**Kick-off: low tracking camera for football**

Our outside-broadcast hire business needs a remote-controlled rail camera dolly: a carriage that runs on portable track behind the touch line and pans and tilts a shoulder camera. Crews lay it on turf before a match and remove it afterwards. We will build 12 a year.

**Camera**
- Up to 15 kg and about 0.6 m long. Mass centre 95 mm and lens axis 100 mm above its foot. It sits on a quick-release plate with 3/8-16 UNC threads.
- Lens axis no higher than 0.55 m above ground.
- Pan at least 150° each way, tilt 25° up and down, both at 120°/s.

**Travel**
- At least 3.5 m/s, with 2 m of normal working run, one full-speed run every 5 s.
- Emergency stop from full speed within 1.1 m. If control fails, the loaded carriage must still be caught on the track.

**Site**
- Clear ground 8 m long. The track itself may be 0.45 m wide, apart from any protective edge.
- Rain, mud and wet grass. No foundations.
- A player sliding in from the pitch must meet something soft.
- Packed pieces up to 2.3 m long; heaviest single lift 30 kg without camera; whole rig with camera 110 kg.

**Power and safety**
- 230 V, 1750 W in total. No mains on anything that moves or is dragged over grass.
- Our separate trackside cabinet holds power supplies, the travel motor's drive and the safety relay.
- Emergency stop to EN ISO 13850, its button at least 0.6 m above ground.

**Making**
We have the usual machine shop, with sheet-metal work, welding, printing and assembly. Outside suppliers offer castings, forgings, extrusions, mouldings, formed plastics, springs, circuit boards and finishing.

The designer's answer:

**What the brief amounts to**

I allow 27 kg for carriage and head, so 42 kg moves with a full payload. I rate travel at 4.2 m/s, above the 3.5 asked. Braking at 400 N then takes 42 × 4.2² / (2 × 400) = 0.93 m. The other governing loads are the camera's weight above its tilt axis, a runaway into the end of the track, and a snagged cable.

**1. Pull the carriage, don't drive its wheels**

Stopping from 3.5 m/s in 1.1 m needs 5.6 m/s², a friction of 0.57 with every wheel braked. I count on only 0.25 in the wet. A travel motor aboard, with its belt and pulleys, would also add about 4.2 kg and break the 30 kg lift. So a winch at one end pulls a 4 mm stainless rope loop round a return sheave at the other.

- A 1 kW servo motor gives 3.2 N m at 3000 rpm. Through 22 and 80 tooth pulleys and a 100 mm sheave that is 4.3 m/s and, less 5% loss, 221 N.
- A 400 N pull asks 5.8 N m of the motor's 9.6 N m peak.
- The drive caps its pulling power, not its braking, at 600 W at the rope, to keep the whole rig within 1750 W.
- One run spends at most 0.88 s at 400 N. Every 5 s, that averages 400 × √(0.88/5) = 168 N rms, inside the rating.

**2. Grip the rope without crushing it**

A steel vee groove grips well but pinches the wires. I use a round groove in a replaceable urethane liner. Rope pressure at 1220 N is 8 × 1220 / (π × 4 × 100) = 7.8 N/mm². Whether the urethane bears that without creeping has to be settled with its supplier and tried on the first winch.

The return sheave slides on two rods. Its spring, shortened from 297 to 200 mm at 17 N/mm, pulls 1650 N, about 820 N in each run. Half a turn at friction 0.25 gives a tension ratio of 2.19, so the worse direction passes 820 × (1 − 1/2.19) = 446 N. The drive is limited to 400 N. The sheave is only 25 rope diameters across: a compact station in exchange for rope life. How many runs the rope lasts is still open; an endurance test must set the interval for changing it.

**3. Find room to stop at both ends**

Three 2 m sections leave 2.48 m of travel between the limit flags. Each flag trips its switch 1.00 m before the carriage meets the shock absorber. The spare 0.07 m is only 17 ms at full speed, so a late response uses the absorber.

A runaway brings ½ × 42 × 4.2² = 370 J. With the winch still pulling 400 N over the 150 mm stroke it is 430 J, against the absorber's 500 J. The mean force is 2.9 kN; I design the striker for 3.3 kN.

**4. Keep a narrow carriage upright and straight**

Rails 320 mm apart fit 400 mm ties. With the camera aimed across the track, a 54 N m tilt peak works against 42 × 9.81 × 0.16 = 66 N m of righting moment. The swinging camera also pushes sideways at the tilt axis, which adds to the tipping, so four cam followers run 0.6 mm below the rail lips and limit any lift.

Four 160 mm urethane-tyred wheels carry the weight. Separate rollers bear on the rails' inner faces, and eccentric spacers set their preload. Flanged wheels would need running clearance, which shows as sideways shake in the picture.

The rails are aluminium extrusions, pinned at their joints. The six rails weigh about 28 kg; the same section in steel would weigh about 83 kg and take the rig well past its 110 kg limit. An 8 mm chassis plate, two 12 mm side members and an 8 mm bridge form the frame, located by dowels.

**5. Carry the camera low, with nothing beside it**

A yoke with its axis through the camera would need little holding torque, but its arms would have to pass outside the viewfinder. I put the tilt axis under the camera, 300 mm above ground. The lens axis comes to 497 mm.

- The mass centre is 191 mm above the axis. At 35°, with the camera balanced fore and aft, it asks 15 × 9.81 × 0.191 × sin 35° = 16 N m. A 400 N stop with the camera aimed along the track adds 15 × 9.5 × 0.191 × cos 35° = 22 N m; the sum stays under the drive's 54 N m peak.
- A size 17, 100:1 strain wave reducer is rated 24 N m. That asks 24 / 100 = 0.24 N m before losses, so its 0.5 N m motor has torque to spare.
- At 150°/s the motor turns 2500 rpm.
- The 0.5 N m tilt brake holds about 50 N m at the output.

Pan uses the same reducer and motor without a brake, since weight doesn't turn it. The reducers' crossed roller bearings carry the head and one cradle cheek. The other cheek has a thin-section bearing that floats 0.8 mm, so the two supports don't fight.

**6. Take power across a turning joint in the wet**

The carriage takes 48 V through a keyed plug. A 15 A fuse protects it, and both stop channels must be present to switch it on. The trailing bundle is tied to an anchor rated for a 200 N snag, so the plugs carry no pull. A bundle held fast would meet the winch's 400 N and the carriage's momentum; a release for that case has to be worked out.

Torsion cable accepts about 0.36°/mm, so 170° needs some 470 mm of free lead. Only 51 mm lies between the pan tube's end and the chassis. The tilt drive's leads therefore cross by a slip ring. Camera and lens cables loop outside, where they can be changed quickly but need careful dressing.

Drives and control board sit on an aluminium tray in an IP66 box. A thermal pad carries their heat to the box floor.

**7. Make twelve without a tool for every piece**

- Rails: extruded, sawn and drilled. Seventy-two lengths a year justify a die.
- Chassis, bridge, tray and skirt plates: flat aluminium, laser cut and drilled.
- Guards, hood and limit flags: cut and bent, with 2 mm inside radii.
- Station plates, pedestal, cheeks, platform and tow bars: milled for their seats and pockets.
- Hubs, sheaves, axles, posts and pan parts: turned, with bearing seats bored true to the axis.
- Shell: ASA sheet formed over a tool, then trimmed. Its walls lean 1.2° to release.
- Tyres: urethane moulded onto the hubs and keyed into two rim grooves.
- Jackets of winch and stop post: closed-cell foam, cut to shape and glued on.
- Bought: motors, reducers, encoders, bearings, absorbers, slip ring, servo drives, enclosure, sensors and camera outfit.

**8. Assembly and service**

1. Push the rails against the tie shoulders, pin and screw them, then add the flags.
2. Build the winch, glue on its foam jackets and fix it at one end.
3. Build the frame, wheels, guides and pan drive. Fit the box, lower the tray in, connect it and close the lid.
4. Run the carriage on from the open end.
5. Add the return station, reeve the rope, draw the spring to 200 mm, fit the hood and stake the track.
6. Fit shell, head and camera; dress the cables and lay the padding.

The shell lifts over the base disc once the head, wing screws, plugs and cable anchor are off: its opening is 116 mm, the disc 112 mm. Changing the rope liner means slackening the rope, then removing the guards, winch top, upper bearing, large pulley and liner flange.

**9. Check against the brief**

| Target | Verdict |
|---|---|
| 15 kg camera | Met once balanced: 16 N m of 24 N m rated, 38 N m of 54 N m peak in a stop |
| 3.5 m/s, 2 m run | Met: 3.5 m/s in 1.68 m with 600 W at the rope; how near the capped winch comes to its rated 4.2 m/s in the 2.48 m between the flags is to be measured |
| Run every 5 s | Met: 168 N rms of 220 N |
| Stop in 1.1 m | 0.93 m by calculation, without response time or winch inertia; to be tested wet |
| Catch a runaway | Absorber met at the rated 4.2 m/s: 430 J of 500 J; a failed control may drive the carriage faster, and the absorber bears at most √(2 × (500 − 60) / 42) = 4.6 m/s, so the cabinet needs an overspeed trip that doesn't rely on the control; stakes in soft turf, and the cam followers as the carriage pitches, to be tested; tilt drive overloaded, see below |
| Pan and tilt | Met: ±170°, −31° to +35°, 150°/s; the control holds the upward tilt to 30° over a wheel hump, and the tilt to 25° each way over the foam row; the outer cables are to be tested through the full pan |
| Lens height | Met: 497 mm with the camera level |
| Ground | Met: 7.12 m long with the take-up fully out, 7.4 m with the foam, track 0.40 m wide |
| Packed length | Met: about 2.08 m with pins and a joint tie |
| 30 kg lift, 110 kg rig | Estimated 27 kg; 98.5 kg with a 7 kg camera, 106.5 kg with 15 kg, which leaves 3.5 kg for higher foam, the lanyard and the other changes named below; to be weighed |
| 230 V, 1750 W | Not shown yet: the winch's power cap meets it only if all losses keep within 400 W: 600 W at the rope, 750 W for the carriage and 400 W lost make 1750 W. The losses are to be measured before the first run, and the cap lowered if they are higher. Uncapped, 400 N at 4.2 m/s would take 1.7 kW at the rope alone. The capped winch, with 400 N up to 1.5 m/s, starts and stops a 3.5 m/s run in 42 × (1.5² / (2 × 400) + (3.5³ − 1.5³) / (3 × 600) + 3.5² / (2 × 400)) = 1.68 m, which leaves 0.32 m for winch inertia and drag |
| No mains on moving parts | Met for the carriage: 48 V; the winch motor's lead carries mains voltage from the cabinet, so it must lie still and never be dragged live; the supply in the camera's own triax cable is to be checked |
| Stop button | Height met: 607 mm to its underside; EN ISO 13850 to be tested with the cabinet |
| Rain and mud | Sealed units chosen; whole rig to be tested |
| Soft pitch side | Partly missed: carriage and target plate stand higher than the 88 mm foam. Its five lengths make 7.4 m and cover the whole rig, where four would leave 1.2 m bare. Winch and stop post, which also stand higher, have foam jackets on their pitch side: 40 mm thick and up to 280 mm above ground on the winch, 25 mm thick and from 290 to 540 mm on the post. Above that, the stop button's box and its plate are still bare, and need a foam collar that leaves the button free. The motor keeps 47 mm of air behind its jacket and is open on its other sides. Before release the row must rise above the carriage's body, its height worked out against the lens hood and the leads under the lens at 25° down, and be held so that it cannot tip into the running carriage. At 250 mm it would weigh some 18 kg more in the same foam, so a lighter one has to be found |
| 12 a year | Met by the processes above |

Known weak spots: the liner's wet friction is an assumption to prove on the first winch. A longer track needs rope supports and a longer take-up. The head's hard stops are sized for motor torque, so a full-speed hit must be tested. A full-speed run into the absorber slows the camera at 4.2² / (2 × 0.15) = 59 m/s². Aimed along the track, 15 kg then puts 15 × 59 × 0.191 = 169 N m on the tilt axis, far above its 54 N m peak. Keeping within that peak would take a stroke of 0.15 × 169 / 54 = 0.47 m, so either a longer absorber or a slip clutch in the tilt drive, with stops that bear the camera's swing, has to be designed in before release, and the head must be inspected after such a hit. Before release a steel lanyard must also be added to tie camera and platform to the carriage, so that they cannot be thrown clear if the head breaks; its strength, and its slack for the full pan, have to be worked out. The model doesn't have these changes yet: it still has the lower foam row, and lacks the means to hold a higher one, the lanyard, the collar round the stop button's box, the release for a snagged bundle and the relief for the tilt drive.

design.py (build123d, millimetres) builds the pieces and their assembly, and ends with product, the parts list, where each made piece names the folder of its shop programs. Its other words: bodies: what moves as one, the first standing still; joins: how the copies of a body hold; joints: a tree, each at 0 in the pose drawn; stops: copies that meet at the end of a range; couples: gears, screws, belts and cables; followers: pushed along until they touch; springs: their two ends; cables: drawn only; order: each copy with the way it comes from, and how far; show: about six seconds of the product at work; beside: lies by the product; bends: pressed aside as the other moves; carries: the load of its use; yearly: how many are made in a year; spec: the ratings, loads, sizes and flows of such a product; drives: what moves each axis; tools: tool points with their payload. Part 1 of 4:

FILE: design.py
import functools
import math

from build123d import *


UP = (Align.CENTER, Align.CENTER, Align.MIN)
DOWN = (Align.CENTER, Align.CENTER, Align.MAX)

# ---------------------------------------------------------------- sizes

# Track: three sections, the shortest run that has room to brake at both ends
GAUGE, SECTION, SECTIONS, TRACK_START = 320, 2000, 3, -2600
TIE_L, TIE_W, TIE_T, TIE_SHOULDER, TIE_ROW, TIE_STEP, TIE_INNER = 400, 50, 10, 2, 13, 660, 50
STAKE_D, STAKE_X = 10, (95, 160)  # between the rails, and beside a station
RAIL_H, RAIL_HEAD, RAIL_WEB, RAIL_LIP, RAIL_FOOT, RAIL_FOOT_T, RAIL_BOLTS = 43, 32, 23, 7, 60, 4, 23
RAIL_BORES, RAIL_BORE_D, PIN_D, PIN_L, PIN_HOLE = (12.5, 30.5), 14, 15, 100, 57  # the bores' ends are reamed for the joint pins
RAIL_Z = TIE_T + RAIL_H
RAIL_BORE_X = (RAIL_WEB - RAIL_HEAD) / 2
TRACK_END = TRACK_START + SECTIONS * SECTION
RAIL_JOINTS = [TRACK_START + k * SECTION for k in range(1, SECTIONS)]
TIES = sorted([TRACK_START + 2 * TIE_ROW, TRACK_END - 2 * TIE_ROW, *RAIL_JOINTS, *[start + y for start in (TRACK_START, *RAIL_JOINTS) for y in (TIE_STEP, SECTION - TIE_STEP)]])
PADDING_L, PADDING_X, PADDING_Y, PADDING = 1475, -270, -3465, (116, 92, 88, 44)  # foot, crown, height, radius
# A limit switch meets its flag 1000 before the shock absorber, and stays over it to the end; 42 kg at 4.2 m/s stop in 930 at 400 N
FLAG, FLAG_T, FLAG_FOOT, FLAG_SCREW, FLAG_START = (20, 1170, 30), 2, 31, 21, 300

# Rope loop and end stations; s runs outward from the end of the rails
ROPE_D, ROPE_X, ROPE_Z, SHEAVE_D, SHEAVE_RIM, SHEAVE_S = 4, 28, 57, 100, 108, 130
ROPE_GROOVE = (2.2, 45)  # radius of its floor, angle between its flanks
SHEAVE_HUB, LINER_SEAT, LINER_W, LINER_FLANGE, LINER_PCD, LINER_SCREWS = 40, 88, 10, 3, 76, 6  # the traction sheave's friction liner
LINER_STRETCH, LINER_SQUEEZE = 0.5, 0.3  # free, it is so much smaller than its seat and wider than its room
SHEAVE_X = ROPE_X - SHEAVE_D / 2
STATION_W, STATION_T, STATION_IN, WINCH_OUT, RETURN_OUT, FOOT_S = 170, 12, -225, 360, 330, 280
STATION_Z = TIE_T + STATION_T
BLOCK, BLOCK_S, BLOCK_SCREWS = (56, 40, 44), -200, (21, 12)
BUFFER_D, BUFFER_L, BUFFER_S, BUFFER_STROKE, BUFFER_BUTTON = 33, 290, -250, 150, (25, 20)  # M33 x 1.5; s of the body's nose
BUFFER_Z = STATION_Z + BLOCK[2] / 2
WINCH_POST_D, WINCH_POST_L, WINCH_FRONT = 16, 72, 55
WINCH_TOP = STATION_Z + WINCH_POST_L
WINCH_POSTS = [(x, s) for x in (-73, 73) for s in (WINCH_FRONT + 13, WINCH_OUT - 13)]
WINCH_SHAFT_D, SHEAVE_Z, SHEAVE_L, KEY, WINCH_RELIEF = 20, 44, 21, (6, 40), (28, 1)
BELT_PITCH, BELT_W, SMALL_TEETH, LARGE_TEETH, BELT_C, SMALL_HUB, LARGE_HUB = 5, 15, 22, 80, 112.93, 31, 40  # the belt has 100 teeth
BELT_Z = SHEAVE_Z + SHEAVE_L + 18
MOTOR_S, MOTOR_FLANGE, MOTOR_PILOT, MOTOR_PCD, MOTOR_L, MOTOR_SHAFT, MOTOR_PLUGS = SHEAVE_S + BELT_C, 80, 70, 90, 170, (19, 35), (100, 146)
MOTOR_SLOT, PILOT_DEPTH, PULLEY_SLOT, HEAD_SLOT = 6, 3.5, 44, (10.2, 4.5)
GUARD_T, GUARD_R, GUARD_SCREWS = 2, 2, (90, 170, 245, 325)
GUARD_SEAM = (WINCH_FRONT + WINCH_OUT) / 2
WINCH_SOCKETS, WINCH_PANEL_Z, GLANDS = ((-44, 20), (44, 16)), 62, ((-24, 325), (24, 325), (56, 325))  # sockets: x and thread
WINCH_EARTH, GUARD_EARTH = (-56, 250), (-22, 84)
STOP_AT, STOP_POST, STOP_BOX, STOP_PLATE_T = (58, 290), (25, 440), (68, 68, 53), 8  # the button stands 0.6 m above the ground
STOP_HOLES = [(x, y) for x in (-20, 20) for y in (-27, 27)]
# Foam on the pitch side: the winch's clears the stakes' heads; the stop post's has its outside, length and height above the post's foot, clear of the motor
WINCH_JACKET, JACKET_KEY, STOP_JACKET = (40, 154, 258), 14, (75, 250, 184)
JACKETS = [sum(GUARD_SCREWS[k:k + 2]) / 2 for k in (0, 2)]
HOOD_S, HOOD_Z, HOOD_SCREWS, SHIELD_SCREWS = (52, RETURN_OUT), 80, (90, 240), 70
TARGET, TARGET_Z, TARGET_SCREWS, REFLECTOR = (160, 160, 2), 24, ((28, 52), (72, 52)), (150, 112, 0.5)
SLIDE, SLIDE_LUG, SLIDE_Z, TAKE_UP, IDLER_Y = (60, 140, 21), (25, 45), STATION_Z + 1, (-15, 85), -12  # the sheave's place from the slide's middle
SLIDE_S = HOOD_S[0] + STATION_T - TAKE_UP[0] + SLIDE[1] / 2
WALL_S, WALL, WALL_SCREWS = SLIDE_S + SLIDE[1] / 2 + TAKE_UP[1], (STATION_W - 1, 25, HOOD_Z - STATION_Z - 1), (-40, 0, 40)
ROD_D, ROD_HOLE, ROD_X, ROD_Z, ROD_SUNK, SHEAVE_WASHER_T = 12, 12.2, 18, SLIDE_Z + SLIDE[2] / 2, 6, 4.5
# 17 N/mm: the spring pulls with 1650 N, so each run of the rope has 820 N, and 10 of stretch in the loop cost it 40 N
SPRING_WIRE, SPRING_D, SPRING_COILS, SPRING_FREE, SPRING_L, SPRING_SEAT, TENSION_L = 6.5, 43, 22, 297, 200, (6, 29, 85), 460  # seat: flange, spigot and its length

# Carriage
WHEEL_D, WHEEL_W, TYRE_T, WHEEL_Y = 160, 24, 6, 246
TYRE_KEY, TYRE_KEYS = (4, 1.5), (6, 18)  # grooves in the rim, which the tyre fills
AXLE_Z = RAIL_Z + WHEEL_D / 2
BEARING = (15, 32, 9)  # 6002: bore, outside, width
HUB_SEAT, WINCH_SEAT, JOURNAL = 31.985, 32.01, 14.99  # the ring that turns is pressed (N7, m5); the one that stands slides on (H7, g6)
HUB_SHOULDER, CLIP_GROOVE = 2.5, (33.7, 1.3)  # groove for a DIN 472 circlip 32 x 1.2
CHASSIS, CHASSIS_Z = (292, 670, 8), 66
FLOOR_Z = CHASSIS_Z + CHASSIS[2]
MEMBER, MEMBER_X, MEMBER_SCREWS, MEMBER_DOWELS = (12, 580, 80), 138, (-275, -120, 120, 275), (-240, 240)
DOWEL_SLOT = (7, 5)  # of each pair of dowels one stands in a reamed hole, the other in a slot that points at it
MEMBER_WINDOW = (200, 36)  # way for the leads from the skirt plate's sockets
BRIDGE, BRIDGE_Z, BRIDGE_SCREWS = (296, 130, 8), FLOOR_Z + MEMBER[2], 50
AXLE_X, SKIRT_X, SKIRT_T = MEMBER_X + MEMBER[0] / 2, 178, 6
AXLE_COLLAR = (GAUGE - WHEEL_W) / 2 + HUB_SHOULDER - AXLE_X
SKIRT_BAND, LOBE_Y, LOBE_Z, LOBE_R = (72, 128), 268, 82, 50
FOLLOWER_D, FOLLOWER_W = 13, 9
FOLLOWER_Z = RAIL_Z - RAIL_LIP - FOLLOWER_D / 2 - 0.6  # they touch only if the carriage lifts
GUIDE_D, GUIDE_W, GUIDE_Y, GUIDE_Z, GUIDE_PRELOAD = 50, 16, 205, 30, 0.3  # the tread is pressed against the rail
GUIDES = [(x * ((GAUGE - RAIL_HEAD - GUIDE_D) / 2 + GUIDE_PRELOAD), y * GUIDE_Y) for x in (1, -1) for y in (-1, 1)]
ECCENTRIC, ECCENTRIC_D, ECCENTRIC_FLATS, ECCENTRIC_SPIGOT = 1, 20, (17, 10), (13, 7.5)  # turning a guide's spacer sets its preload by 1 each way
STRIKER, STRIKER_SCREWS = (30, 60, 36), (-15, 15)
TOW_W, TOW_ROOT, TOW_TIP, TOW_PIN, TOW_SCREWS, TOW_Z = 20, 270, 410, 399, (281, 303, 325), (52, 62, 72, 82)
EYE_Z, EYE_L = (TOW_Z[1] + TOW_Z[2]) / 2, 160
DECK_Z, SHELL_WALL = 195, 2.9
POSTS, POST_D = [(x, y) for x in (-83, 83) for y in (-262, 262)], 14
PANEL_Z, INLET_Y, CONTROL_Y, ANCHOR_Y, ANCHOR_D, ANCHOR_L = 106, -12, 78, 120, 20, 150
INLET_SCREWS = ((-9.5, 12), (9.5, -12))  # D-size panel cut-out: 24 hole, screws 19 x 24 apart
SENSOR_AT, SENSOR, RISER, SENSOR_SCREWS = (-80, -318), (52, 68, 18), (40, 68, 12), ((-12, 20), (12, -5))
RISER_RIDGE = (4, 1)
SWITCHES = ((TIE_INNER, -290), (-TIE_INNER, 290))
BOX_AT, BOX, BOX_WALL, BOX_FLOOR, BOX_R, LID_H, BOX_GASKET = (0, 160), (200, 180, 60), 4, 3, 8, 10, (1.7, 2)
LID_SCREWS = [(x, y) for x in (-90, 90) for y in (-80, 80)]
ENTRY, ENTRY_Z = (150, 16), 120  # window in the box's front wall; below, each lead's x and diameter
ENTRY_LEADS = {"tilt motor": (66, 5), "tilt encoder": (58, 3), "supply": (47, 6), "control": (24, 6), "brake": (3, 3), "switch 2": (-11, 4), "switch 1": (-26, 4), "sensor": (-40, 5),
               "pan output": (-50, 3), "pan rotor": (-57, 3), "pan motor": (-66, 5)}
TRAY, TRAY_SCREWS = (166, 170, 6), [(x, y) for x in (-76, 76) for y in (86, 178)]
TRAY_PAD, TRAY_PAD_FITTED, SEALING_WASHER = 0.5, 0.4, (9, 5.2, 1)  # the thermal pad under the tray, and a bonded seal under each of its screws
TRAY_Z = FLOOR_Z + BOX_FLOOR + TRAY_PAD_FITTED + TRAY[2]
SERVO_AT, SERVO, SERVO_HOLES = ((-42, 217), (42, 217)), (76, 54, 24), ((-33, -22), (33, 22))
BOARD_AT, BOARD, STANDOFF_L = (0, 140), (140, 90, 1.6), 10
BOARD_HOLES = [(x, y) for x in (-65, 65) for y in (-40, 40)]
BOARD_PLUGS = {"supply": (50, 37), "tilt drive": (4, 37), "pan drive": (-12, 37), "tilt bus": (-30, 38), "pan bus": (-48, 38),
               "sensor": (-46, -38), "switch 1": (-26, -38), "switch 2": (-11, -38), "brake": (3, -38), "control": (24, -38)}
END_GAP = BUFFER_BUTTON[1] - BUFFER_S + CHASSIS[1] / 2  # from the rails' end to the carriage's middle, with the shock absorber pressed home
TRAVEL = (TRACK_START + END_GAP, TRACK_END - END_GAP)

# Joint drive, alike in pan and tilt; z is measured from the reducer's seat
RATIO, REDUCER_FLANGE, REDUCER_PCD, REDUCER_BODY, REDUCER_DEPTH = 100, (84, 7), 74, 64, 28.5
OUTPUT_Z, OUTPUT_D, OUTPUT_PCD, INPUT_Z, INPUT_D, INPUT_PCD, HOLLOW_D = 20, 54, 40, -35.5, 32, 25.5, 19
STATOR_D, STATOR_BORE, STACK, STATOR_Z, WINDING, ROTOR_BORE = 60, 43, 10, -41, 4.5, 33
ROTOR_END, RING_T = STATOR_Z - STACK - 2, 3.5
DRIVE_L, STATOR_SEAT, STATOR_LAND, REDUCER_SEAT = 60, 60.05, 57.4, 64.02

# Head
PAN_POSE, PAN_SEAT_Z, PAN_FLANGE, PAN_FLANGE_PCD, READER_PCD = 15, 209, (118, 8), 104, 72
DISC_D, DISC_T, SPIGOT_D, SPIGOT_L, RING_SCREWS, DISC_DOWEL = 112, 8, 100, 14, 10, (80, 18)  # the dowel's circle and angle
TUBE_D, TUBE_BORE, TUBE_L, TUBE_SEAT, TUBE_TAIL, TUBE_FLAT, TUBE_CUP = 17, 12, 110, (16, 16), 8, 0.5, (26, 20, 14)  # cup: outside, bore, height
SLIP_RING, SLIP_HUB, SLIP_TOP, SLIP_ARM, TORQUE_PIN = (35, 40), (25, 7), -2.5, (12, 1.5), (6, 3.2, 20)  # z from the cable tube's end
SLIP_OUTLET, SLIP_OUTLET_Z, SLIP_OUTLET_TURN, SLIP_LEADS = (21, 18, 8), -12, -75, {"tilt motor": -5, "tilt encoder": 1, "brake": 6}  # turned from the torque arm
SEAL_D, SEAL_BODY, SEAL_FITTED, SEAL_RING_D = 90, 6.8, 9, 108  # seat of a V-ring V-90A
PAN_RANGE, PAN_STOP_R, PAN_LUG, TILT_RANGE, TILT_STOP_R, TILT_EAR, STOP_SLEEVE = 170, 37, (40.5, 18.5), (-31, 35), 48, (12, 53.5), (8, 6)
DISC_Z = PAN_SEAT_Z + OUTPUT_Z
PEDESTAL_Z, TILT_Z, DOME_R, WAIST_Z, FLAT_Z, CABLE_BORE, NOTCH = DISC_Z + DISC_T, 300, 52.5, 28, 18, 24, (-30, 20, 12, 26)
PIVOT = TILT_Z - PEDESTAL_Z
CHEEK_IN, CHEEK_T, CHEEK_WEB, CHEEK_HUB, CHEEK_L, CHEEK_TOP, CHEEK_CORNER, CHEEK_NECK = 38, 18, 14, 86, 180, 69, 52, (36, 22)
CHEEK_SCREWS, CHEEK_DOWELS, CHEEK_ROW = (-76, 0, 76), (-48, 48), 62
CHEEK_SLOT_DEPTH = 9  # the rear dowel's slot is cut from the inner face
CAP_D, CAP_T, CAP_PCD = 80, 7, 72
THIN_BEARING, THIN_SEAT, BRAKE_D, BRAKE_L, BRAKE_PCD, BRAKE_Z, ENCODER_T = (60, 78, 10), 77.96, 46, 18, 40, 6, 3
BEARING_FLOAT, TARGET_RING = 0.8, (32, 14, 2.4)  # the reducer alone locates the cradle along its axis
PLATFORM_X, PLATFORM_Z, PLATFORM_T, PLATE_SCREWS, BALANCE = (-88, 134), 55, 16, (-68, 80), 10
PLATE_HOLES = [x + 2 * k * BALANCE for x in PLATE_SCREWS for k in range(-1, 3)]
PLATE_Z, PLATE_X, PLATE_W, PLATE_T = PLATFORM_Z + PLATFORM_T, (-100, 173), 80, 25
STRAP_X, STRAP_W, STRAP_T = 23, 25, 1.2
MOUNT = (-70, 0, 197)  # middle of the lens mount, from the tilt axis

PITCH = {3: 0.5, 4: 0.7, 5: 0.8, 6: 1, 8: 1.25, 10: 1.5, 12: 1.75}
CLEAR = {3: 3.4, 4: 4.5, 5: 5.5, 6: 6.6, 8: 9, 10: 11}


# ---------------------------------------------------------------- features


def half_section(*points):
    """Half of a round piece's section, as (radius, z)."""
    with BuildSketch(Plane.XZ) as section:
        outline(*points)
    return section.sketch


def outline(*points, mode=Mode.ADD):
    turning = sum(a[0] * b[1] - a[1] * b[0] for a, b in zip(points, points[1:] + points[:1]))
    return Polygon(*(points if turning > 0 else points[::-1]), align=None, mode=mode)


def facing(point, way, across=None):
    """The place at a point whose z axis looks that way."""
    return Location(Plane(origin=point, z_dir=way, x_dir=across))


def circle_of(pcd, count, z=0, start=0):
    turns = [math.radians(start + k * 360 / count) for k in range(count)]
    return [(pcd / 2 * math.cos(t), pcd / 2 * math.sin(t), z) for t in turns]


def holes(places, d, depth):
    with Locations(*places):
        Cylinder(d / 2, depth, align=DOWN, mode=Mode.SUBTRACT)


def tapped(places, size, depth):
    """Blind metric threads, drilled three pitches deeper."""
    holes(places, size, depth)
    holes(places, size - PITCH[size], depth + 3 * PITCH[size])


def countersunk(places, size, depth, sunk=0):
    """Holes for ISO 10642 screws."""
    r, bore = 1.12 * size + sunk, CLEAR[size] / 2
    holes(places, 2 * bore, depth)
    with Locations(*places):
        Cone(bore, r, r - bore, align=DOWN, mode=Mode.SUBTRACT)


def slab(size, at=(0, 0, 0), r=0, mode=Mode.ADD):
    """A block that stands on a point, with round upright corners if r is given."""
    with BuildSketch(Plane(origin=at), mode=Mode.PRIVATE) as plan:
        RectangleRounded(size[0], size[1], r) if r else Rectangle(size[0], size[1])
    extrude(plan.sketch, size[2], mode=mode)


def ring(outer, inner, z0, z1, mode=Mode.ADD):
    revolve(half_section((inner / 2, z0), (outer / 2, z0), (outer / 2, z1), (inner / 2, z1)), Axis.Z, mode=mode)


def stud(point, way, d, length, mode=Mode.ADD):
    with Locations(facing(point, way)):
        Cylinder(d / 2, length, align=UP, mode=mode)


def corners(sketch, *points):
    return [min(sketch.vertices(), key=lambda v: math.dist((v.X, v.Y), p)) for p in points]


# ---------------------------------------------------------------- track


def make_rail():
    """An extrusion whose lip points to +x, away from the middle of the track."""
    inner, outer, web = -RAIL_HEAD / 2, RAIL_HEAD / 2, RAIL_WEB - RAIL_HEAD / 2
    foot, lip = RAIL_FOOT / 2, RAIL_H - RAIL_LIP
    rows = [side * (SECTION / 2 - y) for side in (-1, 1) for y in (TIE_ROW, 3 * TIE_ROW, TIE_STEP - TIE_ROW, TIE_STEP + TIE_ROW)]
    with BuildPart() as rail:
        with BuildSketch(Plane.XZ) as section:
            outline((-foot, 0), (foot, 0), (foot, RAIL_FOOT_T), (web, RAIL_FOOT_T), (web, lip), (outer, lip), (outer, RAIL_H), (inner, RAIL_H), (inner, RAIL_FOOT_T), (-foot, RAIL_FOOT_T))
            fillet(corners(section, (inner, RAIL_H), (outer, RAIL_H)), 5)
            fillet(corners(section, (foot, RAIL_FOOT_T), (-foot, RAIL_FOOT_T), (web, RAIL_FOOT_T), (inner, RAIL_FOOT_T), (web, lip), (outer, lip)), 1)
            with Locations(*[(RAIL_BORE_X, z) for z in RAIL_BORES]):
                Circle(RAIL_BORE_D / 2, mode=Mode.SUBTRACT)
        extrude(amount=SECTION / 2, both=True)
        holes([(x, y, RAIL_FOOT_T) for x in (-RAIL_BOLTS, RAIL_BOLTS) for y in rows], CLEAR[6], RAIL_FOOT_T)
        holes([facing((RAIL_BORE_X, end * SECTION / 2, z), (0, end, 0)) for end in (-1, 1) for z in RAIL_BORES], PIN_D, PIN_HOLE)
    return rail.part


TIE_RAIL_HOLES = [(side * GAUGE / 2 + x, y) for side in (-1, 1) for x in (-RAIL_BOLTS, RAIL_BOLTS) for y in (-TIE_ROW, TIE_ROW)]
TIE_INNER_HOLES = [(x, y) for x in (-TIE_INNER, TIE_INNER) for y in (-TIE_ROW, TIE_ROW)]


def make_tie():
    """The rails' feet are pushed out against its two shoulders, which set the gauge."""
    with BuildPart() as tie:
        slab((TIE_L, TIE_W, TIE_T + TIE_SHOULDER))
        slab((GAUGE + RAIL_FOOT, TIE_W, TIE_SHOULDER), (0, 0, TIE_T), mode=Mode.SUBTRACT)
        holes([(x, y, TIE_T) for x, y in TIE_RAIL_HOLES + TIE_INNER_HOLES] + [(side * (TIE_INNER + FLAG_SCREW), 0, TIE_T) for side in (-1, 1)], 6, TIE_T)
        holes([(side * x, 0, TIE_T) for side in (-1, 1) for x in STAKE_X], CLEAR[STAKE_D], TIE_T)
    return tie.part


def make_joint_pin():
    r = PIN_D / 2 - 0.02
    with BuildPart() as pin:
        revolve(half_section((0, 0), (r - 1, 0), (r, 1), (r, PIN_L - 8), (r - 2, PIN_L), (0, PIN_L)), Axis.Z)
    return pin.part


def make_padding():
    """A foam profile that lies along the pitch side; its green cover is one with the foam"""
    foot, crown, height, r = PADDING
    with BuildPart() as pad:
        with BuildSketch(Plane.XZ) as section:
            outline((-foot / 2, 0), (foot / 2, 0), (crown / 2, height), (-crown / 2, height))
            fillet(section.vertices().group_by(Axis.Y)[-1], r)
        extrude(amount=PADDING_L / 2 - 1, both=True)
    return pad.part


FLAG_HOLES = [(FLAG_SCREW, y - FLAG_START) for y in (TIE_STEP, SECTION - TIE_STEP)]


def make_limit_flag():
    """A steel Z on two ties; y runs from its outer end, and the switch passes over x = 0."""
    width, length, height = FLAG
    web, t = width / 2, FLAG_T
    with BuildPart() as flag:
        with BuildSketch(Plane.XZ) as section:
            outline((-web, height), (web, height), (web, t), (FLAG_FOOT, t), (FLAG_FOOT, 0), (web - t, 0), (web - t, height - t), (-web, height - t))
            fillet(corners(section, (web, height), (web - t, 0)), GUARD_R + t)
            fillet(corners(section, (web, t), (web - t, height - t)), GUARD_R)
        extrude(amount=-length)
        holes([(x, y, t) for x, y in FLAG_HOLES], CLEAR[6], t)
    return flag.part


# ---------------------------------------------------------------- end stations
# Both are drawn with x from the sheave's axis and y as s; the return station stands turned round.


BLOCK_HOLES = [(i * BLOCK_SCREWS[0], j * BLOCK_SCREWS[1]) for i in (-1, 1) for j in (-1, 1)]


def station_holes(hand):
    """Screws into the ties."""
    return [(hand * (x - SHEAVE_X), s + y) for s in (-2 * TIE_ROW, FOOT_S) for x, y in TIE_INNER_HOLES]


def station_plate(hand, out):
    slab((STATION_W, out - STATION_IN, STATION_T), (0, (out + STATION_IN) / 2, 0), 5)
    countersunk([(x, y, STATION_T) for x, y in station_holes(hand)], 6, STATION_T)
    holes([(x, BLOCK_S + y, STATION_T) for x, y in BLOCK_HOLES], CLEAR[6], STATION_T)


def winch_seat(place):
    """Blind, so that the plate is the bearing's cover; the relief clears the inner ring."""
    holes([place], WINCH_SEAT, BEARING[2])
    holes([place], WINCH_RELIEF[0], BEARING[2] + WINCH_RELIEF[1])


def make_winch_base():
    with BuildPart() as base:
        station_plate(1, WINCH_OUT)
        holes([(x, y, STATION_T) for x, y in WINCH_POSTS], CLEAR[6], STATION_T)
        winch_seat((0, SHEAVE_S, STATION_T))
        holes([(0, SHEAVE_S, STATION_T)], 2.5, STATION_T)  # drain
        holes([(*WINCH_EARTH, STATION_T)], 4, STATION_T)
    return base.part


MOTOR_HOLES = [(x, y) for x, y, _ in circle_of(MOTOR_PCD, 4, start=45)]


def make_winch_top():
    """The motor, with its 70 pilot and 90 bolt circle, slides to tension the belt; slots underneath keep its bolts' heads from turning."""
    across, deep = HEAD_SLOT
    with BuildPart() as top:
        slab((STATION_W, WINCH_OUT - WINCH_FRONT, STATION_T), (0, (WINCH_OUT + WINCH_FRONT) / 2, 0), 5)
        for places, width, length, low, high in (([(0, 0)], MOTOR_PILOT + 0.5, MOTOR_SLOT, STATION_T - PILOT_DEPTH, STATION_T), ([(0, 0)], PULLEY_SLOT, MOTOR_SLOT, 0, STATION_T),
                                                 (MOTOR_HOLES, CLEAR[6], MOTOR_SLOT, 0, STATION_T), (MOTOR_HOLES, across, MOTOR_SLOT + 4, 0, deep)):
            with BuildSketch(Plane(origin=(0, MOTOR_S, low))):
                with Locations(*places):
                    SlotCenterToCenter(length, width, rotation=90)
            extrude(amount=high - low, mode=Mode.SUBTRACT)
        holes([(x, y, STATION_T) for x, y in WINCH_POSTS], CLEAR[6], STATION_T)
        holes([(*STOP_AT, STATION_T)], CLEAR[10], STATION_T)
        holes([(x, s, STATION_T) for x, s in GLANDS], 16, STATION_T)  # M16 x 1.5, for the cable glands
        winch_seat(facing((0, SHEAVE_S, 0), (0, 0, -1)))
        tapped([facing((side * STATION_W / 2, s, STATION_T / 2), (side, 0, 0)) for side in (-1, 1) for s in GUARD_SCREWS], 4, 10)
    return top.part


def round_post(d, length, size, depth):
    revolve(half_section((0, 0), (d / 2 - 0.5, 0), (d / 2, 0.5), (d / 2, length - 0.5), (d / 2 - 0.5, length), (0, length)), Axis.Z)
    tapped([facing((0, 0, 0), (0, 0, -1)), Location((0, 0, length))], size, depth)


def make_winch_post():
    with BuildPart() as post:
        round_post(WINCH_POST_D, WINCH_POST_L, 6, 15)
    return post.part


def make_stop_post():
    with BuildPart() as post:
        round_post(*STOP_POST, 10, 21)
    return post.part


def make_stop_plate():
    with BuildPart() as plate:
        slab((*STOP_BOX[:2], STOP_PLATE_T), r=6)
        countersunk([(0, 0, STOP_PLATE_T)], 10, STOP_PLATE_T)
        holes([(x, y, STOP_PLATE_T) for x, y in STOP_HOLES], CLEAR[4], STOP_PLATE_T)
    return plate.part


KEY_Z = SHEAVE_Z + 4


def make_winch_shaft():
    """z is the height above the floor; the journals are m5."""
    journal, r, low, high = (BEARING[0] + 0.012) / 2, WINCH_SHAFT_D / 2, STATION_Z - BEARING[2], WINCH_TOP + BEARING[2]
    with BuildPart() as shaft:
        revolve(half_section((0, low), (journal - 0.5, low), (journal, low + 0.5), (journal, STATION_Z), (r, STATION_Z), (r, STATION_Z + 14), (r + 2.5, STATION_Z + 14), (r + 2.5, SHEAVE_Z),
                             (r - 0.01, SHEAVE_Z), (r - 0.01, WINCH_TOP - 0.7), (r - 0.5, WINCH_TOP - 0.2), (journal, WINCH_TOP - 0.2), (journal, high - 0.5), (journal - 0.5, high), (0, high)), Axis.Z)
        with BuildSketch(Plane.YZ.offset(r - 3.5)):  # DIN 6885 keyway
            with Locations((0, KEY_Z + KEY[1] / 2)):
                SlotOverall(KEY[1], KEY[0], rotation=90)
        extrude(amount=5, mode=Mode.SUBTRACT)
    return shaft.part


def rope_groove(z):
    """The two lips of a round groove and, between them, the corner that is rounded to its floor."""
    rim, (r, angle) = SHEAVE_RIM / 2, ROPE_GROOVE
    half = math.radians(angle / 2)
    apex = (SHEAVE_D - ROPE_D) / 2 + r - r / math.sin(half)
    mouth = (rim - apex) * math.tan(half)
    return [(rim, z - mouth), (apex, z), (rim, z + mouth)]


LINER_LOW, LINER_TOP = (ROPE_Z - SHEAVE_Z + side * LINER_W / 2 for side in (-1, 1))
LINER_HOLES = circle_of(LINER_PCD, LINER_SCREWS)


def traction_section():
    r, hub, rim, seat, under = WINCH_SHAFT_D / 2, SHEAVE_HUB / 2, SHEAVE_RIM / 2, LINER_SEAT / 2, LINER_LOW - LINER_FLANGE
    return half_section((r + 0.5, 0), (hub, 0), (hub, under), (rim, under), (rim, LINER_LOW), (seat, LINER_LOW), (seat, LINER_TOP - 1), (seat - 1, LINER_TOP),
                        (hub, LINER_TOP), (hub, SHEAVE_L - 0.5), (hub - 0.5, SHEAVE_L), (r + 0.5, SHEAVE_L), (r, SHEAVE_L - 0.5), (r, 0.5))


def make_traction_sheave():
    """The liner's seat has a straight knurl, which drives it."""
    r = WINCH_SHAFT_D / 2
    with BuildPart() as sheave:
        revolve(traction_section(), Axis.Z)
        slab((r + 2.8, KEY[0], SHEAVE_L), ((r + 2.8) / 2, 0, 0), mode=Mode.SUBTRACT)  # DIN 6885 keyway
        holes([(x, y, LINER_TOP) for x, y, _ in LINER_HOLES], 4, LINER_TOP)
    return sheave.part


def make_sheave_liner():
    """A wear ring of cast polyether urethane, 95 Shore A. The rope beds in its round groove at z = 0, and is driven without being wedged."""
    rim, bore, half, groove = SHEAVE_RIM / 2, (LINER_SEAT - LINER_STRETCH) / 2, (LINER_W + LINER_SQUEEZE) / 2, rope_groove(0)
    with BuildPart() as liner:
        with BuildSketch(Plane.XZ) as section:
            outline((bore + 0.5, -half), (rim, -half), *groove, (rim, half), (bore + 0.5, half), (bore, half - 0.5), (bore, 0.5 - half))
            fillet(corners(section, groove[1]), ROPE_GROOVE[0])
        revolve(axis=Axis.Z)
    return liner.part


def make_liner_flange():
    """Centred on the sheave's hub and screwed down on its face, it squeezes the liner and backs its upper flank."""
    with BuildPart() as flange:
        ring(SHEAVE_RIM, SHEAVE_HUB + 0.4, 0, LINER_FLANGE)
        holes([(x, y, LINER_FLANGE) for x, y, _ in LINER_HOLES], CLEAR[4], LINER_FLANGE)
    return flange.part


def bearing_bore():
    """Seat of two 6002 bearings between a shoulder and a circlip, from the open end down."""
    r, clip, (groove, wide) = HUB_SEAT / 2, HUB_SHOULDER + 2 * BEARING[2], CLIP_GROOVE
    return [(r + 0.5, WHEEL_W), (r, WHEEL_W - 0.5), (r, clip + wide), (groove / 2, clip + wide), (groove / 2, clip), (r, clip), (r, HUB_SHOULDER), (14, HUB_SHOULDER), (14, 0)]


def make_return_sheave():
    """An idler: the rope beds in a round groove."""
    rim, z = SHEAVE_RIM / 2, WHEEL_W / 2
    groove = rope_groove(z)
    with BuildPart() as sheave:
        with BuildSketch(Plane.XZ) as section:
            outline((22, 0), (22, z - 6), (rim, z - 6), *groove, (rim, z + 6), (22, z + 6), (22, WHEEL_W), *bearing_bore())
            fillet(corners(section, groove[1]), ROPE_GROOVE[0])
        revolve(axis=Axis.Z)
    return sheave.part


SLIDE_TOP = SLIDE_Z + SLIDE[2]
RETURN_BEARING_Z = ROPE_Z - WHEEL_W / 2 + HUB_SHOULDER


def make_sheave_washer():
    with BuildPart() as washer:
        plain_spacer(19, 10.5, SHEAVE_WASHER_T)
    return washer.part


def make_sheave_post():
    r, collar = JOURNAL / 2, RETURN_BEARING_Z - SLIDE_TOP
    top = collar + 2 * BEARING[2] - 0.2
    with BuildPart() as post:
        revolve(half_section((5.25, -4), (r - 0.5, -4), (r - 0.02, -3.5), (r - 0.02, 0), (9.5, 0), (9.5, collar), (r, collar), (r, top - 0.5), (r - 0.5, top), (5.25, top)), Axis.Z)
    return post.part


def make_tension_slide():
    """Runs on two rods; the spring pulls at its lug, level with the rope, so that it doesn't cock."""
    (width, length, height), (lug, high) = SLIDE, SLIDE_LUG
    with BuildPart() as slide:
        slab(SLIDE)
        slab((width, lug, high), (0, (length - lug) / 2, 0))
        holes([(0, IDLER_Y, height)], BEARING[0], 4.5)
        holes([(0, IDLER_Y, height)], 10, height)
        holes([facing((x, length / 2, ROD_Z - SLIDE_Z), (0, 1, 0)) for x in (-ROD_X, ROD_X)], ROD_HOLE, length)
        holes([facing((0, length / 2, ROPE_Z - SLIDE_Z), (0, 1, 0))], 10, lug)
    return slide.part


SHIELD_S = HOOD_S[0] + STATION_T / 2
ROD_S = HOOD_S[0] + STATION_T - ROD_SUNK + 0.5
ROD_L = WALL_S + ROD_SUNK - 0.5 - ROD_S


def make_guide_rod():
    with BuildPart() as rod:
        ring(ROD_D, 0, 0, ROD_L)
    return rod.part


def make_rope_shield():
    """Closes the hood's mouth, so that no finger reaches the sheave's nips; y is the height."""
    height = HOOD_Z - STATION_Z - 0.5
    with BuildPart() as shield:
        with BuildSketch() as flat:
            Rectangle(STATION_W - 1, height, align=(Align.CENTER, Align.MIN))
            fillet(flat.vertices().group_by(Axis.Y)[-1], 3)
            with Locations((-SHEAVE_D / 2, height), (SHEAVE_D / 2, height)):
                SlotCenterToCenter(2 * (STATION_Z + height - ROPE_Z + 1), 8, rotation=90, mode=Mode.SUBTRACT)
        extrude(amount=STATION_T)
        tapped([facing((x, 0, STATION_T / 2), (0, -1, 0)) for x in (-SHIELD_SCREWS, SHIELD_SCREWS)], 6, 15)
        holes([facing((x, ROD_Z - STATION_Z, 0), (0, 0, -1)) for x in (-ROD_X, ROD_X)], ROD_HOLE, ROD_SUNK)
        holes([(x, z - STATION_Z, STATION_T) for x, z in TARGET_SCREWS], 5, STATION_T)
    return shield.part


def make_spring_wall():
    """Closes the hood's back and bears the spring."""
    front = lambda x, z: facing((x, -WALL[1] / 2, z - STATION_Z), (0, -1, 0))
    with BuildPart() as wall:
        slab(WALL)
        holes([front(0, ROPE_Z)], CLEAR[10], WALL[1])
        holes([front(x, ROD_Z) for x in (-ROD_X, ROD_X)], ROD_HOLE, ROD_SUNK)
        tapped([facing((x, 0, 0), (0, 0, -1)) for x in WALL_SCREWS], 8, 20)
    return wall.part


def make_tension_spring():
    with BuildPart() as spring:
        ring(SPRING_D, SPRING_D - 2 * SPRING_WIRE, 0, SPRING_L)
    return spring.part


def make_spring_seat():
    """The spigots of two such seats keep the spring straight."""
    (t, spigot, length), r, bore = SPRING_SEAT, SPRING_D / 2, CLEAR[10] / 2
    with BuildPart() as seat:
        revolve(half_section((bore, 0), (r, 0), (r, t), (spigot / 2, t), (spigot / 2, t + length - 5), (spigot / 2 - 2, t + length), (bore, t + length)), Axis.Z)
    return seat.part


def make_return_base():
    with BuildPart() as base:
        station_plate(-1, RETURN_OUT)
        holes([(x, WALL_S + WALL[1] / 2, STATION_T) for x in WALL_SCREWS], CLEAR[8], STATION_T)
        holes([(x, SHIELD_S, STATION_T) for x in (-SHIELD_SCREWS, SHIELD_SCREWS)], CLEAR[6], STATION_T)
        tapped([facing((side * STATION_W / 2, s, STATION_T / 2), (side, 0, 0)) for side in (-1, 1) for s in HOOD_SCREWS], 4, 10)
    return base.part


def make_end_block():
    """The shock absorber is screwed through it."""
    with BuildPart() as block:
        slab(BLOCK)
        holes([facing((0, BLOCK[1] / 2, BUFFER_Z - STATION_Z), (0, 1, 0))], BUFFER_D, BLOCK[1])
        tapped([facing((x, y, 0), (0, 0, -1)) for x, y in BLOCK_HOLES], 6, 15)
    return block.part


TARGET_X = SHEAVE_X - SENSOR_AT[0]


def make_target_plate():
    """Carries the distance sensor's reflector; y is the height above the ground."""
    with BuildPart() as plate:
        slab(TARGET, (TARGET_X, TARGET_Z + TARGET[1] / 2, 0), 6)
        with BuildSketch():  # way for the rope
            with Locations((SHEAVE_D / 2, TARGET_Z)):
                SlotCenterToCenter(2 * (ROPE_Z + 1 - TARGET_Z), 8, rotation=90)
        extrude(amount=TARGET[2], mode=Mode.SUBTRACT)
        holes([(x, z, TARGET[2]) for x, z in TARGET_SCREWS], CLEAR[5], TARGET[2])
    return plate.part


def channel(leg):
    """Section of a bent U that fits over a station's plate; its back lies inside on y = 0."""
    with BuildSketch() as section:
        for grow, mode in ((GUARD_T, Mode.ADD), (0, Mode.SUBTRACT)):
            with Locations((0, leg)):
                RectangleRounded(STATION_W + 2 * grow, 2 * leg + 2 * grow, GUARD_R + grow, mode=mode)
        with Locations((0, leg)):
            Rectangle(2 * STATION_W, 2 * leg, align=(Align.CENTER, Align.MIN), mode=Mode.SUBTRACT)
    return section.sketch


GUARD_LEG, GUARD_H = GUARD_SEAM - WINCH_FRONT + 0.5, WINCH_POST_L + STATION_T - 0.5
GUARD_HOLES = [(s - WINCH_FRONT + 1, GUARD_H - STATION_T / 2) for s in GUARD_SCREWS[:2]]
GUARD_MID = STATION_Z + 0.5


def make_winch_guard(rear):
    with BuildPart() as guard:
        extrude(channel(GUARD_LEG), GUARD_H)
        holes([facing((STATION_W, y, z), (1, 0, 0)) for y, z in GUARD_HOLES], CLEAR[4], 2 * STATION_W)
        with BuildSketch(Plane.XZ):
            add(guard_openings(rear))
        extrude(amount=GUARD_T, mode=Mode.SUBTRACT)
    return guard.part


def guard_openings(rear):
    """The power socket, the signal socket and an earth stud at the rear; slots for the rope's two runs in front."""
    with BuildSketch(mode=Mode.PRIVATE) as openings:
        if rear:
            for x, d in WINCH_SOCKETS:
                with Locations((-x, WINCH_PANEL_Z - GUARD_MID)):
                    Circle(d / 2 + 0.1)
            with Locations((-GUARD_EARTH[0], GUARD_EARTH[1] - GUARD_MID)):
                Circle(CLEAR[4] / 2)
        else:
            with Locations(*[(x, (ROPE_Z + EYE_Z) / 2 - GUARD_MID) for x in (-SHEAVE_D / 2, SHEAVE_D / 2)]):
                SlotCenterToCenter(EYE_Z - ROPE_Z + 2, 8, rotation=90)
    return openings.sketch


def make_winch_jacket():
    """Foam, glued by its back at x = 0 to a guard's pitch side; a key reaches the guard's screws through it."""
    t = WINCH_JACKET[0]
    with BuildPart() as jacket:
        slab(WINCH_JACKET, (-t / 2, 0, 0), 10)
        holes([facing((0, s - JACKETS[0], WINCH_TOP + STATION_T / 2 - STATION_Z), (1, 0, 0)) for s in GUARD_SCREWS[:2]], JACKET_KEY, t)
    return jacket.part


def make_stop_jacket():
    """Foam, glued round the stop post; it is open along the track, where the button's lead runs."""
    d, length, _ = STOP_JACKET
    with BuildPart() as jacket:
        with BuildSketch():
            Circle(d / 2)
            with Locations((0, d)):
                SlotCenterToCenter(2 * d, STOP_POST[0], rotation=90, mode=Mode.SUBTRACT)
        extrude(amount=length)
    return jacket.part


HOOD_LEG, HOOD_L = HOOD_Z - TIE_T - 0.5, HOOD_S[1] - HOOD_S[0]
HOOD_HOLES = [(HOOD_Z - TIE_T - STATION_T / 2, s - HOOD_S[0]) for s in HOOD_SCREWS]


def make_return_hood():
    """Covers sheave and slide; z runs along the track."""
    with BuildPart() as hood:
        extrude(channel(HOOD_LEG), HOOD_L)
        holes([facing((STATION_W, y, z), (1, 0, 0)) for y, z in HOOD_HOLES], CLEAR[4], 2 * STATION_W)
    return hood.part


# ---------------------------------------------------------------- carriage

MEMBER_HOLES = [(side * MEMBER_X, y) for side in (1, -1) for y in MEMBER_SCREWS]
MEMBER_PINS = [(side * MEMBER_X, y) for side in (1, -1) for y in MEMBER_DOWELS]
FRONT_PINS, REAR_PINS = MEMBER_PINS[::2], MEMBER_PINS[1::2]
BRIDGE_HOLES = [(side * MEMBER_X, y) for side in (1, -1) for y in (-BRIDGE_SCREWS, BRIDGE_SCREWS)]
TOW_HOLES = [(ROPE_X, end * y) for end in (-1, 1) for y in TOW_SCREWS]
STRIKERS = [(SHEAVE_X, end * (CHASSIS[1] - STRIKER[1]) / 2) for end in (-1, 1)]
STRIKER_HOLES = [(x, y + dy) for x, y in STRIKERS for dy in STRIKER_SCREWS]


def moved(points, *origins):
    return [(x + ox, y + oy) for ox, oy in origins for x, y in points]


def make_chassis():
    t = CHASSIS[2]
    top = lambda points: [(x, y, t) for x, y in points]
    with BuildPart() as chassis:
        slab(CHASSIS, r=10)
        holes(top(MEMBER_HOLES + TOW_HOLES), CLEAR[6], t)
        holes(top(FRONT_PINS + TRAY_SCREWS), 5, t)
        with BuildSketch():
            with Locations(*REAR_PINS):
                SlotOverall(*DOWEL_SLOT, rotation=90)
        extrude(amount=t, mode=Mode.SUBTRACT)
        holes(top(moved(GUIDES, (0, ECCENTRIC))), ECCENTRIC_SPIGOT[0], t)
        holes(top(STRIKER_HOLES), CLEAR[8], t)
        holes(top(SWITCHES), 12.5, t)
        holes(top(moved(SENSOR_SCREWS, SENSOR_AT)), 4, t)
        countersunk([facing((x, y, 0), (0, 0, -1)) for x, y in POSTS], 6, t)
    return chassis.part


def make_tray():
    """Carries drives and board, leads their heat into the chassis, and lifts out of the box from above."""
    t = TRAY[2]
    with BuildPart() as tray:
        slab(TRAY, (*BOX_AT, 0), 4)
        holes([(x, y, t) for x, y in moved(SERVO_HOLES, *SERVO_AT)], 3, t)
        holes([(x, y, t) for x, y in TRAY_SCREWS], CLEAR[5], t)
        countersunk([facing((x, y, 0), (0, 0, -1)) for x, y in moved(BOARD_HOLES, BOARD_AT)], 3, t)
    return tray.part


def make_striker():
    """Meets the shock absorber's button, below the shell's rim."""
    with BuildPart() as striker:
        slab(STRIKER)
        tapped([(0, y, STRIKER[2]) for y in STRIKER_SCREWS], 8, 19)
    return striker.part


def make_side_member():
    t, length, height = MEMBER
    with BuildPart() as member:
        slab(MEMBER)
        with BuildSketch(Plane.YZ):
            with Locations((0, height / 2 - 3)):
                RectangleRounded(*MEMBER_WINDOW, 12)
        extrude(amount=t, both=True, mode=Mode.SUBTRACT)
        holes([facing((t / 2, y, AXLE_Z - FLOOR_Z), (1, 0, 0)) for y in (-WHEEL_Y, WHEEL_Y)], 12, t)
        holes([facing((t / 2, ANCHOR_Y, PANEL_Z - FLOOR_Z), (1, 0, 0))], 10, t)
        tapped([facing((0, y, 0), (0, 0, -1)) for y in MEMBER_SCREWS] + [Location((0, y, height)) for y in (-BRIDGE_SCREWS, BRIDGE_SCREWS)], 6, 14)
        holes([facing((0, y, 0), (0, 0, -1)) for y in MEMBER_DOWELS] + [Location((0, 0, height))], 5, 10)
    return member.part


def make_bridge():
    t = BRIDGE[2]
    with BuildPart() as bridge:
        slab(BRIDGE, r=8)
        holes([(0, 0, t)], REDUCER_FLANGE[0], t)
        holes(circle_of(PAN_FLANGE_PCD, 6, t), 5, t)
        holes([(x, y, t) for x, y in BRIDGE_HOLES], CLEAR[6], t)
        holes([(x, 0, t) for x in (-MEMBER_X, MEMBER_X)], 5, t)
    return bridge.part


AXLE_L, AXLE_STUD = SKIRT_X - AXLE_X, 31


def make_axle():
    r, end = JOURNAL / 2, AXLE_L - 0.2
    with BuildPart() as axle:
        revolve(half_section((0, -AXLE_STUD), (4.8, -AXLE_STUD), (5.99, 1.2 - AXLE_STUD), (5.99, 0), (9.5, 0), (9.5, AXLE_COLLAR), (r, AXLE_COLLAR), (r, end - 0.5), (r - 0.5, end), (0, end)), Axis.Z)
        tapped([(0, 0, end)], 6, 13)
    return axle.part


def plain_spacer(d, bore, length):
    r, b = d / 2, bore / 2
    revolve(half_section((b, 0), (r - 0.3, 0), (r, 0.3), (r, length - 0.3), (r - 0.3, length), (b, length)), Axis.Z)


def make_wheel_spacer():
    with BuildPart() as spacer:
        plain_spacer(19, BEARING[0] + 0.2, AXLE_L - AXLE_COLLAR - 2 * BEARING[2])
    return spacer.part


GUIDE_SPACER_L = CHASSIS_Z - GUIDE_Z - GUIDE_W


def guide_spacer_section():
    r, spigot, top = ECCENTRIC_D / 2, ECCENTRIC_SPIGOT[0] / 2 - 0.02, GUIDE_SPACER_L + ECCENTRIC_SPIGOT[1]
    return half_section((0, 0), (r, 0), (r, GUIDE_SPACER_L), (spigot, GUIDE_SPACER_L), (spigot, top - 0.3), (spigot - 0.3, top), (0, top))


def make_guide_spacer():
    """An eccentric: a spanner turns it in the chassis, and the roller's screw locks it."""
    flats, high = ECCENTRIC_FLATS
    with BuildPart() as spacer:
        revolve(guide_spacer_section(), Axis.Z)
        for side in (-1, 1):
            slab((4, ECCENTRIC_D, high), (side * (flats / 2 + 2), 0, 0), mode=Mode.SUBTRACT)
        holes([(0, -ECCENTRIC, GUIDE_SPACER_L + ECCENTRIC_SPIGOT[1])], 8.1, GUIDE_SPACER_L + ECCENTRIC_SPIGOT[1])
    return spacer.part


def wheel_rim():
    r, (wide, deep) = WHEEL_D / 2 - TYRE_T, TYRE_KEY
    return [(r, 0), *[(r - down, z + side * wide / 2) for z in TYRE_KEYS for down, side in ((0, -1), (deep, -1), (deep, 1), (0, 1))], (r, WHEEL_W)]


def make_wheel_hub():
    r = WHEEL_D / 2 - TYRE_T
    with BuildPart() as hub:
        revolve(half_section(*wheel_rim(), *bearing_bore()), Axis.Z)
        with BuildSketch() as windows:
            Circle(r - 5)
            Circle(22, mode=Mode.SUBTRACT)
            with PolarLocations(r / 2, 5):
                Rectangle(r, 7, mode=Mode.SUBTRACT)
            fillet(windows.vertices(), 7)
        extrude(amount=WHEEL_W, mode=Mode.SUBTRACT)
    return hub.part


def tyre_section():
    r = WHEEL_D / 2
    with BuildSketch(Plane.XZ) as section:
        outline(*wheel_rim(), (r, WHEEL_W), (r, 0))
        fillet(corners(section, (r, 0), (r, WHEEL_W)), 3)
    return section.sketch


def make_tyre():
    with BuildPart() as tyre:
        revolve(tyre_section(), Axis.Z)
    return tyre.part


def make_skirt_plate():
    """Ties the axles' outer ends, carries the sockets, and reaches down beside the rail; x runs along the track, y is the height."""
    low, high = SKIRT_BAND
    with BuildPart() as plate:
        with BuildSketch() as flat:
            with Locations((0, (low + high) / 2)):
                Rectangle(2 * LOBE_Y, high - low)
            with Locations((-LOBE_Y, LOBE_Z), (LOBE_Y, LOBE_Z)):
                Circle(LOBE_R)
            with Locations((-WHEEL_Y, AXLE_Z - 4), (WHEEL_Y, AXLE_Z - 4)):
                Circle(20)
            fillet([v for v in flat.vertices() if abs(v.X) < LOBE_Y + LOBE_R - 1], 8)
        extrude(amount=SKIRT_T)
        countersunk([(x, AXLE_Z, SKIRT_T) for x in (-WHEEL_Y, WHEEL_Y)], 6, SKIRT_T)
        countersunk([(INLET_Y + x, PANEL_Z + y, SKIRT_T) for x, y in INLET_SCREWS], 3, SKIRT_T)
        holes([(x, FOLLOWER_Z, SKIRT_T) for x in (-LOBE_Y, LOBE_Y)], 5.1, SKIRT_T)
        for x, d in ((INLET_Y, 24), (CONTROL_Y, 16), (ANCHOR_Y, ANCHOR_D + 0.4)):
            holes([(x, PANEL_Z, SKIRT_T)], d, SKIRT_T)
    return plate.part

def make_tow_bar():
    """x runs outward from the carriage's middle, y is the height. The jaw takes the rope's eye."""
    end, jaw, (low, arm, lip, top) = CHASSIS[1] / 2, TOW_TIP - 30, TOW_Z
    with BuildPart() as bar:
        with BuildSketch() as side:
            outline((TOW_ROOT, low), (TOW_TIP, low), (TOW_TIP, arm), (jaw + 6, arm), (jaw + 6, lip), (TOW_TIP, lip),
                    (TOW_TIP, top), (jaw, top), (jaw, arm), (end + 4, arm), (end, CHASSIS_Z), (TOW_ROOT, CHASSIS_Z))
            fillet(corners(side, (jaw + 6, arm), (jaw + 6, lip), (jaw, arm), (end + 4, arm)), 4.2)
        extrude(amount=TOW_W / 2, both=True)
        holes([facing((x, CHASSIS_Z, 0), (0, 1, 0)) for x in TOW_SCREWS], 6, CHASSIS_Z - low)
        countersunk([facing((TOW_PIN, low, 0), (0, -1, 0))], 6, top - low)
    return bar.part


RIDGE_Y = sum(y for _, y in SENSOR_SCREWS) / 2


def make_sensor_riser():
    """Rocks on a ridge between its two screws, which aim the beam by a degree up or down and lock it; their holes' play aims it sideways."""
    (width, length, height), (wide, high) = RISER, RISER_RIDGE
    with BuildPart() as riser:
        slab((width, length, height - high), (0, 0, high))
        slab((width, wide, high), (0, RIDGE_Y, 0))
        holes([(x, y, height) for x, y in SENSOR_SCREWS], CLEAR[4], height)
    return riser.part


POST_L = DECK_Z - SHELL_WALL - FLOOR_Z


def make_shell_post():
    with BuildPart() as post:
        round_post(POST_D, POST_L, 6, 15)
    return post.part


def make_cable_anchor():
    """The trailing bundle is bound to it, so that the plugs carry no pull."""
    r = ANCHOR_D / 2
    with BuildPart() as anchor:
        revolve(half_section((0, -12), (4, -12), (5, -11), (5, -3), (3.8, -3), (3.8, 0), (r - 0.5, 0), (r, 0.5), (r, ANCHOR_L - 2), (r - 2, ANCHOR_L), (0, ANCHOR_L)), Axis.Z)
        holes([facing((0, r, ANCHOR_L - 12), (0, 1, 0))], 6, ANCHOR_D)
    return anchor.part


def make_control_board():
    with BuildPart() as board:
        slab(BOARD, r=3)
        holes([(x, y, BOARD[2]) for x, y in BOARD_HOLES], 3.2, BOARD[2])
    return board.part


# ---------------------------------------------------------------- shell

SHELL_Z, SHELL_DRAFT = 64, 1.2
DECK_END, BONNET_SLOPE = 282, 43  # the bonnets fall from the deck's ends; the tail is like the nose
PAD_D, PAD_Z, PAD_HOLE = 232, 222, DISC_D + 4  # with the head unscrewed, the shell lifts over the base disc
# Ribs of one quarter, from the middle of the side to the middle of the nose:
# foot on the lower edge, top of the wall, its tuck, crest, inner foot, end on the flat deck
SHELL_RIBS = [
    ((190, 0), 166, 0, 195, (154, 0), (146, 0)),
    ((190, 90), 166, 0, 195, (152, 90), (142, 90)),
    ((190, 156), 166, 0, 195, (140, 154), (120, 148)),
    ((190, 180), 168, 0, 195, (126, 178), (108, 170)),
    ((190, 189), 188, 0, 220, (118, 190), (100, 188)),
    ((190, 220), 210, 0, 247, (116, 220), (96, 216)),
    ((190, 264), 214, 0, 254, (115, 262), (92, 250)),
    ((190, 302), 208, 0, 248, (116, 300), (88, 274)),
    ((190, 322), 192, 3, 230, (118, 324), (80, 281)),
    ((187, 331), 172, 4, 204, (119, 335), (71, 282)),
    ((168, 341), 148, 0, 166, (119, 339), (62, 282)),
    ((146, 350), 127, 0, 136, (117, 345), (53, 282)),
    ((116, 359), 116, 0, 123, (101, 352), (42, 282)),
    ((62, 371), 105, 0, 113, (56, 360), (22, 282)),
    ((0, 376), 100, 0, 108, (0, 365), (0, 282)),
]
NOSE_WINDOW, NOSE_STEP, NOSE_Y = (-108, -54, 104), (6, 84), -362  # left, right, top; it is narrower below its step, and open to the lower edge
SHELL_SIDE, SIDE_HOLES, DECK_HOLE = 190, ((INLET_Y, 32), (CONTROL_Y, 20), (ANCHOR_Y, 24)), 8


def bonnet(y):
    return min(DECK_Z, DECK_Z - (y - DECK_END) * math.tan(math.radians(BONNET_SLOPE)))


def rib(foot, wall_z, tuck, crest_z, inner, end):
    """The control points of one rib: up the wall, over the crest, down to the bonnet and on to the deck."""
    foot, inner, end = Vector(*foot, 0), Vector(*inner, 0), Vector(*end, 0)
    lean = Vector(-min(foot.X / 120, 1), -1 if foot.Y > 320 else 0)
    wall = lambda z, more=0: foot + lean * ((z - SHELL_Z) * math.tan(math.radians(SHELL_DRAFT)) + more) + Vector(0, 0, z)
    on_top = lambda p: p + Vector(0, 0, bonnet(p.Y))
    top, low = wall(wall_z, tuck) - Vector(0, 0, wall_z), bonnet(inner.Y)
    arch = lambda part, z: top + (inner - top) * part + Vector(0, 0, z)
    return [wall(SHELL_Z), wall((SHELL_Z + wall_z) / 2), wall(wall_z - 10, tuck / 2), arch(0.02, (2 * wall_z + crest_z) / 3), arch(0.24, crest_z),
            arch(0.7, max(crest_z, (crest_z + 2 * low) / 3)), arch(0.92, max(wall_z, low - 1)), on_top(inner), on_top(inner + (end - inner) * 0.35), on_top(inner + (end - inner) * 0.8),
            on_top(end), on_top(end * 0.96), on_top(end * 0.92)]


def faired(points, closed):
    """Twice as many points, nearer to the smooth curve that the given ones control."""
    around = zip(points[-1:] + points, points, points[1:] + points[:1])
    finer = [q for a, b, c in around for q in ((a + b * 6 + c) / 8, (b + c) / 2)]
    return finer if closed else [points[0], *finer[1:-2], points[-1]]


@functools.cache
def shell_body(inset):
    """The shell as a solid, inset from its skin: a loft through rings that cross all ribs, and the head's pad."""
    quarter = [rib(*row) for row in SHELL_RIBS]
    half = quarter + [[Vector(-p.X, p.Y, p.Z) for p in r] for r in quarter[-2::-1]]
    ribs = half + [[Vector(p.X, -p.Y, p.Z) for p in r] for r in half[-2:0:-1]]
    rings = [faired(faired(list(ring), True), True) for ring in zip(*[faired(faired(r, False), False) for r in ribs])]
    wires = []
    for k, ring in enumerate(rings):
        below, above = rings[max(k - 1, 0)], rings[min(k + 1, len(rings) - 1)]
        points = [ring[i] - (ring[i + 1] - ring[i - 1]).cross(above[i] - below[i]).normalized() * inset for i in range(0, len(ring), 2)]
        points = [Vector(p.X, p.Y, p.Z if k else SHELL_Z - inset) for p in points]
        wires.append(Wire([Edge.make_spline(points, periodic=True, parameters=list(range(len(points) + 1)))]))
    with BuildPart() as body:
        add(Solid.make_loft(wires))
        with BuildSketch(Plane.XZ) as pad:
            r, foot, top = PAD_D / 2 - inset, DECK_Z - inset, PAD_Z - inset
            Polygon((0, foot - 1), (r + 7 + inset, foot - 1), (r + 7 + inset, foot), (r + 1, foot), (r, top), (0, top), align=None)
            fillet([v for v in pad.vertices() if abs(v.X - r - 1) < 0.01], 5 + inset)
            fillet([v for v in pad.vertices() if abs(v.X - r) < 0.01], 7 - inset)
        revolve(axis=Axis.Z)
    return body.part


def make_shell():
    with BuildPart() as shell:
        add(shell_body(0))
        add(shell_body(SHELL_WALL), mode=Mode.SUBTRACT)
        with Locations((0, 0, PAD_Z)):
            Hole(PAD_HOLE / 2, 10)
        with Locations(*[(x, y, DECK_Z) for x, y in POSTS]):
            Hole(DECK_HOLE / 2, 10)
        left, right, top = NOSE_WINDOW
        for edge, low in ((right - NOSE_STEP[0], 0), (right, NOSE_STEP[1])):
            slab((edge - left, 50, top - low), ((left + edge) / 2, NOSE_Y, low), mode=Mode.SUBTRACT)
        for y, d in SIDE_HOLES:
            holes([facing((SHELL_SIDE + 1, y, PANEL_Z), (1, 0, 0))], d, 10)
    return shell.part
